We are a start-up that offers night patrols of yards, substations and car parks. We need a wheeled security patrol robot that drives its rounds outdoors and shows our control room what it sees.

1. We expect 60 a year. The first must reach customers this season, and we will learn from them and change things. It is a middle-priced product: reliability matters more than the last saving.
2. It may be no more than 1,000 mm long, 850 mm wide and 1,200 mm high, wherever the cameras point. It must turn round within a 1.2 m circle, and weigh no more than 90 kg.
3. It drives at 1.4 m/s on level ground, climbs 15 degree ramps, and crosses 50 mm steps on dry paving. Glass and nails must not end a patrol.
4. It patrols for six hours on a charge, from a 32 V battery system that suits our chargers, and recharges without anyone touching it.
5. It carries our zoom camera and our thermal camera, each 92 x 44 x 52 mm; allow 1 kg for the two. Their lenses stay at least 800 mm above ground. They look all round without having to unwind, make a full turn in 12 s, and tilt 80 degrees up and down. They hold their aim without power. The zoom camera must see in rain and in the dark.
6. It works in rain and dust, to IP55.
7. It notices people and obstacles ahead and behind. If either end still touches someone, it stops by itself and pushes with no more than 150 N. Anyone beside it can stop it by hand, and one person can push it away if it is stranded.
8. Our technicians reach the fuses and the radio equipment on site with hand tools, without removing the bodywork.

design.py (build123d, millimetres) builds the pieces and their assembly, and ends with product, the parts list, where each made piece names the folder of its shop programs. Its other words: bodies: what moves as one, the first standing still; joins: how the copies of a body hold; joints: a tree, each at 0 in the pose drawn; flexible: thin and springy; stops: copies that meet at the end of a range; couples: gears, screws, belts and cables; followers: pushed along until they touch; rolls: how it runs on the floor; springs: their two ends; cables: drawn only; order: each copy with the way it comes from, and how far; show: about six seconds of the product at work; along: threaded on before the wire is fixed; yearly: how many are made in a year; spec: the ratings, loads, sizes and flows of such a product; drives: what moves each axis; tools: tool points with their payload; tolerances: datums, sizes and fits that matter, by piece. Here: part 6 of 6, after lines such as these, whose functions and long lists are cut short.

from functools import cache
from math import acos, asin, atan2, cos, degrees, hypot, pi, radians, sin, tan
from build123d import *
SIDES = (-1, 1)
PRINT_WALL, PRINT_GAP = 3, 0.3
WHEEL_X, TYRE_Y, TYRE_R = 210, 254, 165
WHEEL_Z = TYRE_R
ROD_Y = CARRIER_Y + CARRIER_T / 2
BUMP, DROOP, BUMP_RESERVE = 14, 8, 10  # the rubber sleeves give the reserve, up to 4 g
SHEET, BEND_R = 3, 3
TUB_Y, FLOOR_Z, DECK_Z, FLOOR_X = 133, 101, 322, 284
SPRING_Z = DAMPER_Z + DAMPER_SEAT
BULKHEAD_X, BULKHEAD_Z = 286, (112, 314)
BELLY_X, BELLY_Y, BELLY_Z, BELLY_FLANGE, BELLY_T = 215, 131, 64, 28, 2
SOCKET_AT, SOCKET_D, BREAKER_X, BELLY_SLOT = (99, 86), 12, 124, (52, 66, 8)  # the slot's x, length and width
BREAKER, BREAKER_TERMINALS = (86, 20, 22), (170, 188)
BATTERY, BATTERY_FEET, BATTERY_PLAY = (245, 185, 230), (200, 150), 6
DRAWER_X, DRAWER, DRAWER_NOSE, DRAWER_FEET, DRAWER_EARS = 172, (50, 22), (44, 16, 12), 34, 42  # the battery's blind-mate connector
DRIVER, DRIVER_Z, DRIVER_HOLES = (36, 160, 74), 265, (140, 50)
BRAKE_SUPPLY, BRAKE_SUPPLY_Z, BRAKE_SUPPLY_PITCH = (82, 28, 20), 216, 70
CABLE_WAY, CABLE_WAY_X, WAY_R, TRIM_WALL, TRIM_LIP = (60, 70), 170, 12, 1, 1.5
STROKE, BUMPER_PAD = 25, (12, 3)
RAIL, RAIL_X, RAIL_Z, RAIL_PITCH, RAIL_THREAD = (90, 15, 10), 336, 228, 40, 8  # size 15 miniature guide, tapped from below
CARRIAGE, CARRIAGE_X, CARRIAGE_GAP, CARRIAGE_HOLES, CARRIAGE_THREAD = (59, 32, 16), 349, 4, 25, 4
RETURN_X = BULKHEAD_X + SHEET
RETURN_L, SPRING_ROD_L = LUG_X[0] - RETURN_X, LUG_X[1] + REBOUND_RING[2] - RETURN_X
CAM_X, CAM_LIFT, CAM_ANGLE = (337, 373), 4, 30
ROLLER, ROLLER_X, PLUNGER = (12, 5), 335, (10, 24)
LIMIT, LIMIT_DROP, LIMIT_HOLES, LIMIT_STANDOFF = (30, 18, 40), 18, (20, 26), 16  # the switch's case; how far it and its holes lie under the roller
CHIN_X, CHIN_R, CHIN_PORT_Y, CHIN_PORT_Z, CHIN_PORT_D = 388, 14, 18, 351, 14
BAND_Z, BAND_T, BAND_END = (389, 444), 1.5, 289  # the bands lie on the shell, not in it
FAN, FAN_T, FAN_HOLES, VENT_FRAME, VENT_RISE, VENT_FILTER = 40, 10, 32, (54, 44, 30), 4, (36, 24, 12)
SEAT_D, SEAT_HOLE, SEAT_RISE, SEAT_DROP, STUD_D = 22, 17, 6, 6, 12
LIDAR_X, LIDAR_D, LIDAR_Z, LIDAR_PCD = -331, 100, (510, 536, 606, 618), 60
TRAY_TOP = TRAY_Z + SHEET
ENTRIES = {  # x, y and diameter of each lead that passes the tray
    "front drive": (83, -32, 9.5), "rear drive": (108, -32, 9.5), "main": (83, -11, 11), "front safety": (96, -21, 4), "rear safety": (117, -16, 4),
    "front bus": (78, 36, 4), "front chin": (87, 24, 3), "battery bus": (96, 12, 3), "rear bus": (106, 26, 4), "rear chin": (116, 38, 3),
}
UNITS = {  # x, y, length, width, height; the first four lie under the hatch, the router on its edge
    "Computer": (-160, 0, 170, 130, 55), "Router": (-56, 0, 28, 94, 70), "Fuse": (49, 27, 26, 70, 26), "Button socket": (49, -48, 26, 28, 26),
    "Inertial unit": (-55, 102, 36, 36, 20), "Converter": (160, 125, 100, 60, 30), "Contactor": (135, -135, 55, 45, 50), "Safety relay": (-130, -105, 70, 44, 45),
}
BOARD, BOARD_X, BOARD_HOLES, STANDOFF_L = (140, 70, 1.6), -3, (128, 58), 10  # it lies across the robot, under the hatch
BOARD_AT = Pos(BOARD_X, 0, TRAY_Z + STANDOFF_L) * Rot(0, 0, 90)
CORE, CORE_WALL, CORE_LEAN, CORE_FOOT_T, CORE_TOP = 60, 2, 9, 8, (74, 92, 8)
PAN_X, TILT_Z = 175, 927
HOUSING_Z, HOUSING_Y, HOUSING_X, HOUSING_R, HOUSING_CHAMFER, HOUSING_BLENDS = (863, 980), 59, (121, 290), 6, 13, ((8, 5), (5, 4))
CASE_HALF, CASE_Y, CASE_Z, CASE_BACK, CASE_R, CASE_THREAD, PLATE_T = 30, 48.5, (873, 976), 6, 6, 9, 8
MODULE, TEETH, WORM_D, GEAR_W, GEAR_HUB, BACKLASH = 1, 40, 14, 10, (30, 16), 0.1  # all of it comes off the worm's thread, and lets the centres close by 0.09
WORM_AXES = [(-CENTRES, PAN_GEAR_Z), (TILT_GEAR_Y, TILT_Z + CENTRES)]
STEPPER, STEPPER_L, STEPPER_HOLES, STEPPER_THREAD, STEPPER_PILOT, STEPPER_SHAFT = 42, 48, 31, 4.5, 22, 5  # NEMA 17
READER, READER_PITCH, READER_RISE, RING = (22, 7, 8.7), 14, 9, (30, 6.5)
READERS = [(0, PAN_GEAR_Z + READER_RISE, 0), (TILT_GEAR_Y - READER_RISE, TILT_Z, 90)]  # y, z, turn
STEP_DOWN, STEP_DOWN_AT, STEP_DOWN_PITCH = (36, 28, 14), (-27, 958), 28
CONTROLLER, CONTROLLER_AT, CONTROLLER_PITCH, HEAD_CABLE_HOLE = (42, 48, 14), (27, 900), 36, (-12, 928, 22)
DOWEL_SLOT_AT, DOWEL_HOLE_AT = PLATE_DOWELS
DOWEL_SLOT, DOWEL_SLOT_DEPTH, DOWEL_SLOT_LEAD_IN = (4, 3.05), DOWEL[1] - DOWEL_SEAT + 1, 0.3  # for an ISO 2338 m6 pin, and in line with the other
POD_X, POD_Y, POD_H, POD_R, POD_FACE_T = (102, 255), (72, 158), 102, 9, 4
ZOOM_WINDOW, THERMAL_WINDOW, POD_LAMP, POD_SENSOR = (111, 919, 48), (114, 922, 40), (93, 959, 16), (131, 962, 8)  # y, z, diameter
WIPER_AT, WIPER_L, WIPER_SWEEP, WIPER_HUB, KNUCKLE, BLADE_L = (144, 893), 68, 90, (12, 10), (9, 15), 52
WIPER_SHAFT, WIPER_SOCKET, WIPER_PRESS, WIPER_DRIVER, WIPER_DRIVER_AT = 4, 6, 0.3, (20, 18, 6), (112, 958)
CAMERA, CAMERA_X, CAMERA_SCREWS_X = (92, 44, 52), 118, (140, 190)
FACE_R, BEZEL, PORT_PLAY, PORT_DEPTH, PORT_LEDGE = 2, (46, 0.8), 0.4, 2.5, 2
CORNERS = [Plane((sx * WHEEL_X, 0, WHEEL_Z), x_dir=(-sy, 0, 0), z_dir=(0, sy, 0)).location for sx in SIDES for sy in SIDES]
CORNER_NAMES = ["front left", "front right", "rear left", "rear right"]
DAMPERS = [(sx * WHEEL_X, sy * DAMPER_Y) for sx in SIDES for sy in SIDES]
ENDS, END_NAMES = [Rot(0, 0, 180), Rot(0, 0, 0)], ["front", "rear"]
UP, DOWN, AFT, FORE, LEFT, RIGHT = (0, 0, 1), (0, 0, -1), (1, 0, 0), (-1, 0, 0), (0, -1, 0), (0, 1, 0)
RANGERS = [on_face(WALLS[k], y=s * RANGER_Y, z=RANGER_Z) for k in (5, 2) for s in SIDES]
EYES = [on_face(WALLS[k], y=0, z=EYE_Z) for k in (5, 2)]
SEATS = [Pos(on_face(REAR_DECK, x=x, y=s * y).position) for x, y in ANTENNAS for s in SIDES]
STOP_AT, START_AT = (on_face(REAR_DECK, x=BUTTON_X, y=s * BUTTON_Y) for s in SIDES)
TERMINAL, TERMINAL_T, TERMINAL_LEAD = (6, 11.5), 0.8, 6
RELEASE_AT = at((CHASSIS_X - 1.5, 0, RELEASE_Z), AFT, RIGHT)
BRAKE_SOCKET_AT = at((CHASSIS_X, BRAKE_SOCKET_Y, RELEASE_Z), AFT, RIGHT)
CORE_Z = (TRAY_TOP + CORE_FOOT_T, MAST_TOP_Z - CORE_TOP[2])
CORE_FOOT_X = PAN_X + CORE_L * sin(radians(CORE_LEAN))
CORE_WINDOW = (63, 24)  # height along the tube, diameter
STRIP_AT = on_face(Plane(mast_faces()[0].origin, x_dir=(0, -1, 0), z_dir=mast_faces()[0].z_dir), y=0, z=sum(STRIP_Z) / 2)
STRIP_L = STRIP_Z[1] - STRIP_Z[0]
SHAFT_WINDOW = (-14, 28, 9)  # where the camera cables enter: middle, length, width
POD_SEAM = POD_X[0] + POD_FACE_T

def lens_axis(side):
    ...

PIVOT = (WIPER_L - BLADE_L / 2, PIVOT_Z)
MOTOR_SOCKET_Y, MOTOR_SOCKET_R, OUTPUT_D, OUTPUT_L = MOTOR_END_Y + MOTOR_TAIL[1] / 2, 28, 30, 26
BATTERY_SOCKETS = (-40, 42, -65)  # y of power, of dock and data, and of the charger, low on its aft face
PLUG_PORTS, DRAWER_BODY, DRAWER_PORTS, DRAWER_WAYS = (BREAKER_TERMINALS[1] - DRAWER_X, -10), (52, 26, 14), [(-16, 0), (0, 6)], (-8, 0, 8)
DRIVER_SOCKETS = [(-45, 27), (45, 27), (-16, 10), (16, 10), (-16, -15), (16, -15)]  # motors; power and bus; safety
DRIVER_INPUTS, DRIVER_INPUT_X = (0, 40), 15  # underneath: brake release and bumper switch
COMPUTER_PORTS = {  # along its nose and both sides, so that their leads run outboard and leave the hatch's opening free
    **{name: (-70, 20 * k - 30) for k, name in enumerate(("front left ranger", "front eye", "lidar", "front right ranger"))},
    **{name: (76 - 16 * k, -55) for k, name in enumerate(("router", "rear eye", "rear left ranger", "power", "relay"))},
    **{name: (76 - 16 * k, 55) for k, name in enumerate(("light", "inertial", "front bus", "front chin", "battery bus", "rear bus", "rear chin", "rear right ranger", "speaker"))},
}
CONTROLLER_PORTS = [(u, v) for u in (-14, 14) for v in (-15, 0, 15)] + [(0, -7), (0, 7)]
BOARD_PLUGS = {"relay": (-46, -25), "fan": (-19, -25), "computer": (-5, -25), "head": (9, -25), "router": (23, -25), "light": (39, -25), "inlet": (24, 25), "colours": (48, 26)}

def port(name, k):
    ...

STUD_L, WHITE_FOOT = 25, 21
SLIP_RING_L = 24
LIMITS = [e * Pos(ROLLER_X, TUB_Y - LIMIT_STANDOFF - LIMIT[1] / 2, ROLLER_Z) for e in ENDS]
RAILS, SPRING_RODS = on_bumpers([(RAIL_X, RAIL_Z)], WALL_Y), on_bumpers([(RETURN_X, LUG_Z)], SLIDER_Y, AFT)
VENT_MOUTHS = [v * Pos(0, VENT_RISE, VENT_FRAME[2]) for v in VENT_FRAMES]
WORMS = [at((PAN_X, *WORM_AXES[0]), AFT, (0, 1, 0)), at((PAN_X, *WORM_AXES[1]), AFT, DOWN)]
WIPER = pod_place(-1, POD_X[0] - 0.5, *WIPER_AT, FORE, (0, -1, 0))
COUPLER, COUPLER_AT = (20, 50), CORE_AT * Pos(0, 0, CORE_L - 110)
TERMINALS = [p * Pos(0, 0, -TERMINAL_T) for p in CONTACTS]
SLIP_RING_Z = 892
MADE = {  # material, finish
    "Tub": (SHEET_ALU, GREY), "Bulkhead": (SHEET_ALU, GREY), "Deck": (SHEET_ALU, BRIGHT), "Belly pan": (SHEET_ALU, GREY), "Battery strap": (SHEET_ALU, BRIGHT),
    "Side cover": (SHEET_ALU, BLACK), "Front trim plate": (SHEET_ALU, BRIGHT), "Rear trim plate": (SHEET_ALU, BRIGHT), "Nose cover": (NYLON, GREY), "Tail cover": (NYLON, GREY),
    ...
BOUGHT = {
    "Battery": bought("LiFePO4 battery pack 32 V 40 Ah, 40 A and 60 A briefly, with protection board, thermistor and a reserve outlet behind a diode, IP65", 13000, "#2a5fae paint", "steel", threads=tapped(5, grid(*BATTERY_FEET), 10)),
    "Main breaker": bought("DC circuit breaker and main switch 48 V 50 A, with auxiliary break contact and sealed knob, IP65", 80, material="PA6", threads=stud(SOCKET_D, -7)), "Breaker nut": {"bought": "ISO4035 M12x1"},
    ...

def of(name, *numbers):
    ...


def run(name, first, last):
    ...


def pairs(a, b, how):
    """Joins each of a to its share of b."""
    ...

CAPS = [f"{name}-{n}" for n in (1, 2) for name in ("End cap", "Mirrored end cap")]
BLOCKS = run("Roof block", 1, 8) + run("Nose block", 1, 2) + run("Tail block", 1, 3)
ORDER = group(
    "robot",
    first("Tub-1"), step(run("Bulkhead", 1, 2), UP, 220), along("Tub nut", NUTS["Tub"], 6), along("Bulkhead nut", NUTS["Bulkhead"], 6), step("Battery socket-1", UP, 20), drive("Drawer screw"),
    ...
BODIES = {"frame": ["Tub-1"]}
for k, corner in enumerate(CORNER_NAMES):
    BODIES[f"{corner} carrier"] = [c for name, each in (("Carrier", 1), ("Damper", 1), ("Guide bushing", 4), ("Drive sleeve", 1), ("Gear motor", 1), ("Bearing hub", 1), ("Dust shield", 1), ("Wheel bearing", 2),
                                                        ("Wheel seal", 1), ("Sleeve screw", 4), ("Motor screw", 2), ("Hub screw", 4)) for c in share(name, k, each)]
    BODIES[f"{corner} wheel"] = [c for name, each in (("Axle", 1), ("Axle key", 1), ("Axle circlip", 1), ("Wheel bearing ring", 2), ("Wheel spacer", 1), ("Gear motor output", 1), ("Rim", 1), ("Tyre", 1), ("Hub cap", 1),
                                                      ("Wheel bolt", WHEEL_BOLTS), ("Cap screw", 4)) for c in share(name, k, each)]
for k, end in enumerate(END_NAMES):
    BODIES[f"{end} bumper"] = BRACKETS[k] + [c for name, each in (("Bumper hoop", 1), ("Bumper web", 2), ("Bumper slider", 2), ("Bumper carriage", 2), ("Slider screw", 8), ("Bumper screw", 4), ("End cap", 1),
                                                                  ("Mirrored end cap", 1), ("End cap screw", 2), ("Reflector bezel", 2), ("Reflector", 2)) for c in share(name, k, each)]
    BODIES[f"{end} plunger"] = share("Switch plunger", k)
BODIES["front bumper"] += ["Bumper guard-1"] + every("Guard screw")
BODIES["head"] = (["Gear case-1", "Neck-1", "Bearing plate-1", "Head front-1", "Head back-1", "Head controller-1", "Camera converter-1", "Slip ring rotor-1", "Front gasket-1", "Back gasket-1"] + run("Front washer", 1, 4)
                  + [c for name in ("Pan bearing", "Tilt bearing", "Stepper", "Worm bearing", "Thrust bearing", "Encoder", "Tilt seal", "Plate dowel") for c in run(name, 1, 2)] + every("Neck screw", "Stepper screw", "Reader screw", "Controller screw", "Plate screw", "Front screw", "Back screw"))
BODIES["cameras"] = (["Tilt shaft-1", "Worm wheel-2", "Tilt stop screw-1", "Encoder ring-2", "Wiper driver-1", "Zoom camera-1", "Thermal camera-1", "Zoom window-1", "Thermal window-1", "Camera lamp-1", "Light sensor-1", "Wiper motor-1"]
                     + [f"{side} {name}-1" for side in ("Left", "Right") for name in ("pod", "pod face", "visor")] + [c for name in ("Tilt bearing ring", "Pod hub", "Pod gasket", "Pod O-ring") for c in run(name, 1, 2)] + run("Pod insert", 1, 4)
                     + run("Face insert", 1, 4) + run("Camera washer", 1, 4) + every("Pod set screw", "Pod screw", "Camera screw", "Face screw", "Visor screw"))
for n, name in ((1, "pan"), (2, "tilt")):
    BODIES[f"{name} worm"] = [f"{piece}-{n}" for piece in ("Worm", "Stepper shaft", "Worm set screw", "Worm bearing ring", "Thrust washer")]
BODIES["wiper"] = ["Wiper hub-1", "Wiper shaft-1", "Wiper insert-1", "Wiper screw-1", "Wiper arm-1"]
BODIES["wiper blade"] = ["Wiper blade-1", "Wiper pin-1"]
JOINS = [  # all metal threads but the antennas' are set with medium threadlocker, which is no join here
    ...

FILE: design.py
    *pairs(of("Cover insert", 1, 2, 5, 6, 3, 4, 7, 8), ["Nose cover-1", "Tail cover-1"], "press"), *pairs(run("Roof insert", 1, len(BLOCKS)), BLOCKS, "press"),
    *pairs(run("Hatch insert", 1, 8), ["Hatch frame-1"], "press"), *pairs(run("Face insert", 1, 4), ["Right pod-1"], "press"), ["Wiper insert-1", "Wiper hub-1", "press"],
    *pairs(run("Pod insert", 1, 4), ["Right pod-1"], "press"),  # nuts and standoffs clinch into the sheet, and the knurled inserts are melted in
    *pairs(run("Guide bushing", 1, 16), run("Carrier", 1, 4), "glue"),  # retaining compound, cured with the rods in: a press would close up their bores
    *pairs(run("Bump sleeve", 1, 8), run("Guide rod", 1, 8), "press"), *pairs(run("Droop buffer", 1, 8), run("Guide rod", 1, 8), "press"),
    *pairs(run("Wheel bearing", 1, 8), run("Bearing hub", 1, 4), "press"), *pairs(of("Wheel bearing ring", 2, 4, 6, 8), run("Axle", 1, 4), "press"), *pairs(run("Wheel seal", 1, 4), run("Bearing hub", 1, 4), "press"),
    *pairs(of("Wheel bearing ring", 1, 3, 5, 7), run("Axle", 1, 4), "glue"),  # retaining compound keeps the eased seat from creeping
    *pairs(run("Tyre", 1, 4), run("Rim", 1, 4), "glue"),
    *pairs(run("Pan bearing", 1, 2) + run("Tilt bearing", 1, 2), ["Neck-1", "Gear case-1"], "press"), *pairs(run("Worm bearing", 1, 2), ["Bearing plate-1"], "press"), *pairs(run("Tilt seal", 1, 2), ["Gear case-1"], "press"),
    ["Pan seal-1", "Head base-1", "press"], *pairs(run("Plate dowel", 1, 2), ["Gear case-1"], "press"), ["Wiper pin-1", "Wiper blade-1", "press"], *pairs(run("Encoder ring", 1, 2), run("Worm wheel", 1, 2), "glue"),
    *pairs(run("Front trim plate", 1, 2), run("Side cover", 1, 2), "glue"), *pairs(run("Rear trim plate", 1, 2), run("Side cover", 1, 2), "glue"),
    *pairs(run("Reflector bezel", 1, 4), CAPS, "glue"), *pairs(run("Reflector", 1, 4), CAPS, "glue"), *pairs(run("Chin ranger", 1, 2), run("Waist end", 1, 2), "glue"),
    *pairs(["Front band-1", "Rear band-1", "Bay gasket-1"] + run("Vent frame", 1, 2) + BLOCKS, ["Shell-1"], "glue"), *pairs(BLOCKS + ["Roof gasket-1"], ["Shell flange-1"], "glue"),
    *pairs(run("Bumper pad", 1, 4), run("Bulkhead", 1, 2), "glue"), ["Hatch gasket-1", "Hatch frame-1", "glue"],
    ["Battery pad-1", "Battery strap-1", "glue"], ["Belly vent-1", "Belly pan-1", "glue"], ["Collar seat-1", "Lidar pedestal-1", "glue"], ["Lidar collar-1", "Collar seat-1", "glue"],
    *pairs(run("Antenna seat", 1, 6) + ["Mast collar-1", "Roof flange-1", "Hatch frame-1"], ["Roof-1"], "glue"), *pairs(["Light guide-1", "Light strip-1"], ["Mast cover-1"], "glue"),
    ["Slip ring-1", "Pan spindle-1", "glue"], ["Thermal window-1", "Right pod face-1", "glue"],  # silicone, heat-conducting at the lamp, which is cut to change a slip ring, window, lamp or wiper motor
    *pairs(["Zoom window-1", "Camera lamp-1", "Light sensor-1", "Wiper motor-1", "Wiper driver-1"], ["Left pod face-1"], "glue"), ["Wiper shaft-1", "Wiper hub-1", "glue"],
]

JOINTS = [
    *[{"name": f"{corner} spring", "type": "slide", "on": "frame", "moves": f"{corner} carrier", "at": list((c * Pos(0, 0, ROD_Y)).position), "axis": UP, "range": [-DROOP, BUMP]}
      for corner, c in zip(CORNER_NAMES, CORNERS)],  # the range ends where the rubber is met; hard bumps go on into its reserve
    *[{"name": f"{corner} wheel", "type": "hinge", "on": f"{corner} carrier", "moves": f"{corner} wheel", "at": list((c * Pos(0, 0, TYRE_Y)).position), "axis": LEFT} for corner, c in zip(CORNER_NAMES, CORNERS)],
    *[{"name": f"{end} bumper", "type": "slide", "on": "frame", "moves": f"{end} bumper", "at": [s * CARRIAGE_X, 0, RAIL_Z], "axis": [-s, 0, 0], "range": [0, STROKE]} for end, s in zip(END_NAMES, SIDES)],
    *[{"name": f"{end} switch", "type": "slide", "on": "frame", "moves": f"{end} plunger", "at": list(p.position), "axis": DOWN, "range": [0, CAM_LIFT + 1]} for end, p in zip(END_NAMES, LIMITS)],
    {"name": "pan", "type": "hinge", "on": "frame", "moves": "head", "at": [PAN_X, 0, HOUSING_Z[0]], "axis": UP},
    {"name": "tilt", "type": "hinge", "on": "head", "moves": "cameras", "at": [PAN_X, 0, TILT_Z], "axis": RIGHT, "range": [-90, 90]},
    *[{"name": f"{name} worm", "type": "hinge", "on": "head", "moves": f"{name} worm", "at": list(w.position), "axis": AFT} for name, w in zip(("pan", "tilt"), WORMS)],
    {"name": "wiper", "type": "hinge", "on": "cameras", "moves": "wiper", "at": list(WIPER.position), "axis": FORE, "range": [0, WIPER_SWEEP]},
    {"name": "blade", "type": "hinge", "on": "wiper", "moves": "wiper blade", "at": list((WIPER * Pos(0, *PIVOT)).position), "axis": LEFT, "range": [-0.5, 0.5], "holds_by": "load"},  # the window sets the blade's angle
]


def lead(d, *way, finish="black rubber"):
    """A cable along straight runs, rounded at each corner. A body's name holds for the corners after it."""
    body, corners = "frame", []
    for item in way:
        if isinstance(item, str):
            body = item
        else:
            corners.append((body, Vector(item)))
    heads = [(b - a).normalized() for (_, a), (_, b) in zip(corners, corners[1:])]
    through = [(*corners[0], heads[0])]
    for (body, p), before, after in zip(corners[1:], heads, heads[1:]):
        reach = CABLE_BEND * d * tan(radians(before.get_angle(after)) / 2)
        through += [(body, p - before * reach, before), (body, p + after * reach, after)]
    through.append((*corners[-1], heads[-1]))
    return {"d": d, "finish": finish, "through": [[body, [round(v, 2) for v in p], [round(v, 4) for v in head]] for body, p, head in through]}


def level_run(z, *points):
    return [(*tuple(p)[:2], z) for p in points]


def arch(a, b, z, *via):
    """From one upright socket to another, level at z."""
    return [a, *level_run(z, a, *via, b), b]


def plug(name):
    return tuple((BOARD_AT * Pos(*BOARD_PLUGS[name], BOARD[2])).position)


def computer(name):
    return port("Computer", list(COMPUTER_PORTS).index(name))


def outboard(name, x):
    """From a side of the computer to that lead's lane beside the hatch's opening, and aft along it to x."""
    start = computer(name)
    y = (LANE_Y + (UNITS["Computer"][0] - start[0]) * LANE_SPREAD) * (1 if start[1] > 0 else -1)
    return [(start[0], y), (x, y)]


def from_computer(name, low, *below):
    return through_tray(name, computer(name), SIGNAL_Z, low, *below, via=outboard(name, ENTRIES[name][0]))


def from_button_socket(*way):
    """Out of the box's aft face."""
    x, _, length, _, high = UNITS["Button socket"]
    flat = [p for p in way if len(p) == 2]
    return lead(3.5, *level_run(TRAY_TOP + high - 5, (x + length / 2, flat[0][1]), *flat), *way[len(flat):])


def pack(k):
    return (BATTERY[0] / 2 + 6, BATTERY_SOCKETS[k], SOCKET_AT[1])


def in_pan(d, *points, finish="orange rubber"):
    return lead(d, *level_run(SOCKET_AT[1], *points), finish=finish)


def drawer(k):
    return (DRAWER_X + DRAWER_PORTS[k][0], DRAWER_PORTS[k][1], FLOOR_Z + SHEET + DRAWER_BODY[2] + 4)


def from_tail(y):
    """Through the rear bulkhead's window and along the floor, to the battery's socket."""
    return [(305, y, 152), (268, y, 152), *level_run(FLOOR_Z + SHEET + 8, (268, y), (DRAWER_X + DRAWER_BODY[0] / 2 + 3, y))]


def under_driver(k, z):
    x, y = BULKHEAD_X - DRIVER_INPUT_X, DRIVER_INPUTS[k]
    return [(304, y, z), (x, y, z), (x, y, DRIVER_Z - DRIVER[2] / 2 - 6)]


def switch_lead(end):
    y, z = LIMITS[1].position.Y, WHEEL_Z
    return lead(4, *[(end * Pos(p)).position for p in [(ROLLER_X - LIMIT[0] / 2, y, z), (304, y, z), *under_driver(1, z)]])


def brake_supply(y, x):
    return [(RETURN_X + BRAKE_SUPPLY[2], y, BRAKE_SUPPLY_Z), (x, y, BRAKE_SUPPLY_Z)]


def through_tray(name, start, high, low, *below, via=(), finish="black rubber"):
    """From a socket in the bay, level at high to its hole in the cable entry, and on at low under the tray."""
    x, y, d = ENTRIES[name]
    flat = [p for p in below if len(p) == 2]
    return lead(d, start, *level_run(high, start, *via, (x, y)), *level_run(low, (x, y), *flat), *below[len(flat):], finish=finish)


def tail(place, depth, straight):
    """The first run of a lead that leaves the back of a panel part."""
    return [(place * Pos(0, 0, -length)).position for length in (depth, depth + straight)]


def to_driver(end, y, k=2, x=CABLE_WAY_X):
    z = DRIVER_Z + DRIVER_SOCKETS[k][1]
    return [(end * x, y), (end * x, y, z), (end * (BULKHEAD_X - DRIVER[0]), y, z)]


def motor_lead(k):
    """A loop beside the battery, slack for the carrier's stroke."""
    end, side, (y, z) = SIDES[k // 2], SIDES[k % 2], DRIVER_SOCKETS[1]
    way = [(BULKHEAD_X - DRIVER[0], y, DRIVER_Z + z), (195, y, DRIVER_Z + z), (134, MOTOR_SOCKET_Y, 245), (134, MOTOR_SOCKET_Y, WHEEL_Z), (WHEEL_X - MOTOR_SOCKET_R, MOTOR_SOCKET_Y, WHEEL_Z)]
    way = [(end * x, side * y, z) for x, y, z in way]
    return lead(7, *way[:3], f"{CORNER_NAMES[k]} carrier", *way[3:], finish=POWER)


def antenna_lead(k):
    """From the router out to its own side, and aft under the roof's flank."""
    stud, side, rank = (SEATS[k] * Pos(0, 0, SEAT_RISE - STUD_L)).position, SIDES[k % 2], 2 - k // 2
    start, lane = port("Router", 5 - rank if side > 0 else rank), side * (166 + 5 * rank)
    return lead(3, start, *level_run(483 + 4 * rank, start, (start[0], lane)), *level_run(440, (280, lane), stud), stud)


def up_the_mast(start, y, *via, high=()):
    """In a bight, which lets the head be lifted until the coupler shows; then through the window of the mast tube."""
    z = CORE_Z[0] + CORE_WINDOW[0] * cos(radians(CORE_LEAN)) - 4
    bend = (CORE_FOOT_X - (z - CORE_Z[0]) * tan(radians(CORE_LEAN)), y)
    return lead(4.5, start, *(high or level_run(z, start)), *level_run(z, *via, bend), (COUPLER_AT * Pos(0, y, 0)).position)


def to_controller(k, x):
    y, z = (c + v for c, v in zip(CONTROLLER_AT, CONTROLLER_PORTS[k]))
    return [(x, y, z), (PAN_X + CASE_HALF + CONTROLLER[2] + 2, y, z)]


def camera_lead(side):
    """It loops over the tilt shaft, enters by its window and leaves by its end. In the pod it runs round behind the camera, long enough to be plugged in outside."""
    x, y, lane, end = 248 - 6 * side, SHAFT_WINDOW[0] + 2.5 * side, side * (POD_Y[0] + 13.5), side * lens_axis(side)[0]
    return lead(3, "head", *to_controller((4, 5)[side > 0], x)[::-1], (x, y + 12, 934 - 2 * side), (220, y, 932), (194, y, 932), (194, y, 968), (160, y, 968), "cameras", (PAN_X, y, 945),
                *level_run(TILT_Z, (PAN_X, y), (PAN_X, lane), (243, lane), (243, end), (CAMERA_X + CAMERA[0] + 3, end)))


def to_wiper_driver(x, u, v):
    y, z = -WIPER_DRIVER_AT[0] + u, WIPER_DRIVER_AT[1] + v
    return [(x, y, z), (POD_SEAM + WIPER_DRIVER[2], y, z)]


CABLE_BEND, POWER, SIGNAL_Z, CAMERA_TOP = 3.3, "orange rubber", 474, ZOOM_WINDOW[1] + CAMERA[2] / 2
BREAKER_Y, BREAKER_END, LANE_Y, LANE_SPREAD = BELLY_T + BREAKER[2] + 5 - BELLY_Y, BREAKER_X - SOCKET_D + BREAKER[0], 110, 0.3
CABLES = [
    in_pan(11, pack(0), (BREAKER_TERMINALS[0], BATTERY_SOCKETS[0]), (BREAKER_TERMINALS[0], BREAKER_Y)), in_pan(11, (BREAKER_TERMINALS[1], BREAKER_Y), (BREAKER_TERMINALS[1], -DRAWER[1] / 2 - 5)),
    in_pan(7, pack(1), (DRAWER_X + PLUG_PORTS[1], BATTERY_SOCKETS[1]), (DRAWER_X + PLUG_PORTS[1], DRAWER[1] / 2 + 5)),
    in_pan(3, (BREAKER_END, BREAKER_Y - 16), (209, BREAKER_Y - 16), (209, 0), (DRAWER_X + DRAWER[0] / 2, 0), finish="black rubber"),
    in_pan(5, (SOCKET_AT[0], 14 - BELLY_Y), (SOCKET_AT[0], -99), (150, -99), (150, BATTERY_SOCKETS[2]), pack(2)),
    through_tray("main", port("Fuse", 0), 464, 352, drawer(0)[:2], drawer(0), finish=POWER), lead(11, *arch(port("Fuse", 1), port("Contactor", 0), 500), finish=POWER),
    through_tray("front drive", port("Contactor", 2), 486, 350, (-100, -32), *to_driver(-1, -16), finish=POWER), through_tray("rear drive", port("Contactor", 1), 486, 350, *to_driver(1, -16), finish=POWER),
    *[motor_lead(k) for k in range(4)],
    *[lead(4, *[(p * Pos(0, -TERMINAL_LEAD, -depth)).position for depth in (0, 25)], *from_tail(y), finish=POWER) for y, p in zip(DRAWER_WAYS[::2], TERMINALS)],
    lead(4, *tail(RELEASE_AT * Pos(0, -2.2), 22, 14), *from_tail(DRAWER_WAYS[1])), lead(4, *tail(RELEASE_AT * Pos(0, 2.2), 22, 14), *brake_supply(18, 325)[::-1]),
    lead(3, *tail(BRAKE_SOCKET_AT, 14, 28), *tail(RELEASE_AT * Pos(-4, 0), 22, 18.5)[::-1]),
    lead(4, *brake_supply(-18, 335), (335, -18, 185), *under_driver(0, 185)), *[switch_lead(e) for e in ENDS],
    lead(5, *arch(port("Fuse", 2), port("Converter", 0), 484)), lead(5, *arch(port("Converter", 1), plug("inlet"), 447, (-14, 125))),
    lead(4, *arch(plug("computer"), computer("power"), 467, (14, -82), (-132, -82))), lead(4, *arch(plug("router"), port("Router", 6), 500, (12, 80), (-63, 80))),
    lead(5, plug("relay"), *level_run(449, plug("relay"), (12, -121)), *level_run(460, (-70, -118), port("Safety relay", 0)), port("Safety relay", 0)),
    lead(3.5, *arch(port("Safety relay", 3), port("Contactor", 3), 467, (-100, -140), (80, -160), (137, -160))), lead(3, *arch(computer("relay"), port("Safety relay", 6), 465)),
    lead(3.5, *tail(STOP_AT, 34, 12), (300, -96, 448), *level_run(469, (250, -90), (75, -90), port("Button socket", 0)), port("Button socket", 0)),
    lead(3.5, *tail(START_AT, 28, 14), (335, 40, 452), (325, -70, 452), *level_run(469, (250, -84), (82, -84), port("Button socket", 1)), port("Button socket", 1)),
    from_button_socket((76, -57), (76, -112), *level_run(467, (-60, -112), (-110, -112), port("Safety relay", 4)), port("Safety relay", 4)),
    from_button_socket((127, -42), (127, 60), *level_run(444, (140, 120), port("Converter", 2)), port("Converter", 2)),
    through_tray("front safety", port("Safety relay", 2), 457, 338, *to_driver(-1, 16, 4, 158), via=[(96, -92)]),
    through_tray("rear safety", port("Safety relay", 5), 463, 334, *to_driver(1, 16, 4, 158), via=[(-112, -99), (150, -99)]),
    from_computer("front bus", 361, *to_driver(-1, 16)), from_computer("rear bus", 361, *to_driver(1, 16)), from_computer("battery bus", 368, drawer(1)[:2], drawer(1)),
    *[from_computer(f"{name} chin", 368, (end * 200, 30), (end * 290, 0), (end * 330, 0, CHIN_PORT_Z), (end * (CHIN_X - PRINT_WALL - 12), 0, CHIN_PORT_Z)) for name, end in zip(END_NAMES, SIDES)],
    lead(3, *arch(computer("inertial"), port("Inertial unit", 0), 465)), lead(4, *arch(computer("router"), port("Router", 7), 483)), lead(3, *arch(computer("light"), plug("colours"), 465, (-45, 60))),
    *[lead(3, *tail(p, 24 - BAND_T, 80), *level_run(466, (-262, 1.6 * end[1]), end), end) for p, end in zip(RANGERS, (computer("front left ranger"), computer("front right ranger")))],
    *[lead(3, *tail(p, length - BAND_T, 20), (300, y, 424), *level_run(SIGNAL_Z, (255, y), *outboard(name, 190)[::-1], computer(name)), computer(name))
      for name, p, length, y in (("rear left ranger", RANGERS[2], 24, -66), ("rear right ranger", RANGERS[3], 24, 66), ("rear eye", EYES[1], 22, -52))],
    lead(3, *tail(EYES[0], 22 - BAND_T, 25), (-270, -10, 423), *level_run(SIGNAL_Z, (-262, -10), computer("front eye")), computer("front eye")),
    lead(5, (LIDAR_X, 0, LIDAR_Z[0] - 6), *level_run(435, (LIDAR_X, 0), (-268, 5)), *level_run(SIGNAL_Z, (-268, 5), computer("lidar")), computer("lidar")),
    lead(2.5, *tail(VENT_MOUTHS[0], -FAN_T, -10), *level_run(448, (-80, -160), (33, -130), (33, -36), plug("fan")), plug("fan")),
    lead(2.5, *tail(VENT_MOUTHS[1], -FAN_T, -20), *level_run(465, (-200, 100), computer("speaker")), computer("speaker")),
    *[antenna_lead(k) for k in range(6)], up_the_mast(plug("head"), 0, (33, 26), (33, 78), (222, 78), (222, 42), (130, 42), (130, 0)),
    up_the_mast(port("Safety relay", 1), -5, (192, -105), (192, -36.5), (143, -35.5), (143, -5)),
    up_the_mast(port("Router", 8), 5, (230, 86), (230, 36), (137, 36), (137, 5), high=level_run(506, port("Router", 8), (-63, 82), (130, 86))),
    lead(6, (COUPLER_AT * Pos(0, 0, COUPLER[1])).position, (PAN_X, 0, CORE_Z[1]), (PAN_X, 0, SLIP_RING_Z - SLIP_RING_L)),
    lead(3, *[(STRIP_AT * Pos(0, -STRIP_L / 2 - run, -PRINT_WALL - 1.5)).position for run in (5, 12)], (172, 0, 584), (178, 0, 510), *level_run(496, (150, 0), (90, 60), (40, 60), plug("light")), plug("light")),
    lead(3, "head", (PAN_X, 0, SLIP_RING_Z + 4), (PAN_X, 0, 909), (197, -11, 922), (236, -11, 922), *to_controller(2, 236)),
    *[lead(3, "head", (PAN_X + CASE_HALF + STEPPER_L + 3, y, z), (269, y, z), *to_controller(k, 269)) for (y, z), k in zip(WORM_AXES, (0, 7))],
    lead(2, "head", (194, 0, READERS[0][1] + READER[1] / 2), (194, -5, 925), (229, -5, 925), *to_controller(1, 229)),
    lead(2, "head", (194, READERS[1][0] - READER[1] / 2, TILT_Z), (194, -4, 928), (215, -7, 928), (258, -7, 928), *to_controller(6, 258)),
    lead(3, "head", (PAN_X + CASE_HALF + STEP_DOWN[2], *STEP_DOWN_AT), (262, *STEP_DOWN_AT), (262, -12, 928), *to_controller(3, 262)),
    camera_lead(-1), camera_lead(1),
    lead(2, "cameras", (POD_SEAM + 30, -WIPER_AT[0], WIPER_AT[1]), (146, -WIPER_AT[0], WIPER_AT[1]), (146, -WIPER_AT[0], WIPER_DRIVER_AT[1] - 4), *to_wiper_driver(146, -4, -4)),
    *[lead(2, "cameras", (POD_X[0] + PORT_DEPTH + length, -y, z), (126, -y, z), *to_wiper_driver(126, u, 4)) for (y, z, _), length, u in ((POD_LAMP, 12, 4), (POD_SENSOR, 6, -4))],
    lead(3, "cameras", (135, 4 - WIPER_DRIVER_AT[0], CAMERA_TOP), *to_wiper_driver(135, 4, -3)),
]

PLATE_HOLE = [*DOWEL_HOLE_AT, PLATE_T / 2]
PLATE_FLANKS = [[DOWEL_SLOT_AT[0], DOWEL_SLOT_AT[1] + s * DOWEL_SLOT[1] / 2, PLATE_T - DOWEL_SLOT_DEPTH / 2] for s in SIDES]

product = {
    "name": "Four-wheel patrol and inspection robot",
    "yearly": 60,

    "pieces": {**{name: {"folder": name.lower().replace(" ", "_"), "material": material, "finish": finish, **({"flexible": True} if name == "Wiper arm" else {})} for name, (material, finish) in MADE.items()}, **BOUGHT},
    "bodies": BODIES,
    "joins": JOINS,
    "joints": JOINTS,
    "tolerances": {"Bearing plate": {"general": "ISO 2768-mK", "datums": [[0, TILT_Z, PLATE_T], PLATE_HOLE, PLATE_FLANKS[0]],
                                     "features": [{"at": PLATE_HOLE, "size": "H7"}, *[{"at": p, "place": 0.02} for p in PLATE_FLANKS]]}},
    "stops": [s for k, corner in enumerate(CORNER_NAMES) for s in ({"joint": f"{corner} spring", "at": BUMP, "between": [f"Guide bushing-{4 * k + 2}", f"Bump sleeve-{2 * k + 1}"]},
                                                                   {"joint": f"{corner} spring", "at": -DROOP, "between": [f"Guide bushing-{4 * k + 1}", f"Droop buffer-{2 * k + 1}"]})]
    + [{"joint": f"{end} bumper", "at": travel, "between": [f"Bumper slider-{2 * k + 1}", f"{name}-{2 * k + 1}"]} for k, end in enumerate(END_NAMES) for name, travel in (("Rebound ring", 0), ("Bumper pad", STROKE))],
    "springs": [{"copy": f"Spring-{k + 1}", "from": ["frame", [*p, DECK_Z - SHEET]], "to": [f"{CORNER_NAMES[k]} carrier", [*p, SPRING_Z]]} for k, p in enumerate(DAMPERS)]
    + [{"copy": f"Bumper spring-{k + 1}", "from": ["frame", list(p.position)], "to": [f"{END_NAMES[k // 2]} bumper", list((p * Pos(0, 0, RETURN_L)).position)]} for k, p in enumerate(SPRING_RODS)],
    "followers": [{"joint": f"{end} switch", "between": [f"Switch plunger-{k + 1}", f"Bumper slider-{2 * k + 2}"], "toward": -1} for k, end in enumerate(END_NAMES)],
    "couples": [{"follows": "pan worm", "drive": "pan", "ratio": TEETH, "between": ["Worm-1", "Worm wheel-1"]},
                {"follows": "tilt worm", "drive": "tilt", "ratio": -TEETH, "between": ["Worm-2", "Worm wheel-2"]}],
    "drives": [*[{"joint": f"{corner} wheel", "by": [f"Gear motor-{k + 1}", f"Gear motor output-{k + 1}"], "rated": 17, "peak": 45, "speed": 600, "brake": True} for k, corner in enumerate(CORNER_NAMES)],
               {"joint": "pan", "by": ["Stepper-1", "Stepper shaft-1"], "rated": 4, "peak": 6, "speed": 40},
               {"joint": "tilt", "by": ["Stepper-2", "Stepper shaft-2"], "rated": 4, "peak": 6, "speed": 30},
               {"joint": "wiper", "by": ["Wiper motor-1", "Wiper shaft-1"], "rated": 0.1, "peak": 0.2, "speed": 120}],
    "tools": [{"on": "Left pod-1", "at": [POD_X[0], -ZOOM_WINDOW[0], ZOOM_WINDOW[1]], "payload_kg": 1}],  # it carries only its own cameras; 1 kg is the margin for heavier ones
    "rolls": {"along": FORE, "wheels": [[f"{corner} wheel", f"Tyre-{k + 1}"] for k, corner in enumerate(CORNER_NAMES)]},
    # Supply. Each lead has both poles, or all cores of its bus; minus passes fuse and contactor on a link in their housings, and the ties that lace the leads into looms are left out
    # 32 V, 40 A and 60 A briefly: battery > 50 A breaker beside it, the main switch, worked from outside > drawer connector > slow 40 A fuse > contactor (2 x 6 mm2)
    #   > two wheel drivers (2 x 4 mm2), which are limited to 27 A each.
    # Each driver feeds two gear motors, 7.4 A rated and 20 A peak in the windings, with brake and encoder cores in the motor's lead.
    # 36.5 V, 10 A: dock contacts (by the drawer connector) and charging socket > the battery's charging inputs, whose protection board keeps them dead until a charger is there.
    # 24 V, 8 A: 10 A fuse > converter (enabled by the start button) > power board, with plug-in fuses: computer 3.15 A, head's payload 2 A, router 1 A, fan and light strip 0.5 A each,
    #   and, through the safety relay's 3 A contacts, its own logic with the contactor's coil 1 A, the brake rail 2 A (behind a diode) and the head's motor rail 2 A.
    # Stop circuit, two channels: the stop button and both bumper switches (looped through their driver's safety lead) > safety relay, which opens at once
    #   the contactor's coil (its mirror contact is read back), the STO inputs of both drivers, the 24 V, 1.2 A brake rail, and the 24 V motor rail of pan, tilt and wiper.
    #   So the spring brakes close whatever the drivers' bus does. The relay reports to the computer, and closes again only on the operator's reset.
    # Brake release, 24 V, 1.2 A: the battery's reserve outlet, fused and alive after its drive cut-off, or a portable 24 V battery at the tail's socket (by the key switch's lead and the drawer connector), each behind a diode > the breaker's auxiliary contact, closed only while the main switch is off
    #   > key switch in the tail > brake converter > brake rail of both drivers. While the key is held the robot can be pushed; the diodes of board and converter keep each off the other.
    # Light strip: three outputs of the computer > three transistors on the power board, one in the return of each colour.
    # 12 V and 5 V, 2 A, from the computer's ports: lidar and driving cameras (Ethernet), six rangers (RS-485), inertial unit, speaker. CAN to both drivers, RS-485 to the battery.
    # Head: 24 V, 1 A for the payload, the motor rail, and Ethernet from the router > coupler in the mast > slip ring (two 2 A ways to each pole) > head controller > two steppers and two encoders.
    # With 2 A in their windings the steppers take 0.7 A each from the motor rail.
    # 12 V, 1.6 A: head controller > camera converter > both camera leads. The zoom camera passes it on to the wiper driver, for wiper, lamp and light sensor; a core from the motor rail enables the wiper.
    # The worms hold the head, so the steppers rest without current. 0.59 N m x 40 gives 6.6 N m even at 28% efficiency.
    # Six coaxial leads run from the router to the antennas.
    "cables": CABLES,
    # Service: all fuses, the power board, the router and the plugs of antennas, buttons and light lie under the hatch; the other units are changed with the roof off. Antennas screw off from above.
    # With the robot on stands under the tub's floor, the battery comes down on its pan, and the drivers leave by that opening.
    # A drive cartridge draws out sideways behind its wheel, once its lead is unplugged.
    "order": ORDER,
    "show": [{"move": {"roll": 500}, "seconds": 1.6}, {"move": {"pan": 70, "tilt": 35}, "seconds": 1.2}, {"move": {"pan": -110, "tilt": -15, "wiper": WIPER_SWEEP}, "seconds": 1.6},
             {"move": {"pan": 0, "tilt": 0, "wiper": 0, "roll": 0}, "seconds": 1.6}],
    "spec": {"grams": 70000, "volts": 32, "ip": 55, "run_hours": 6},
}
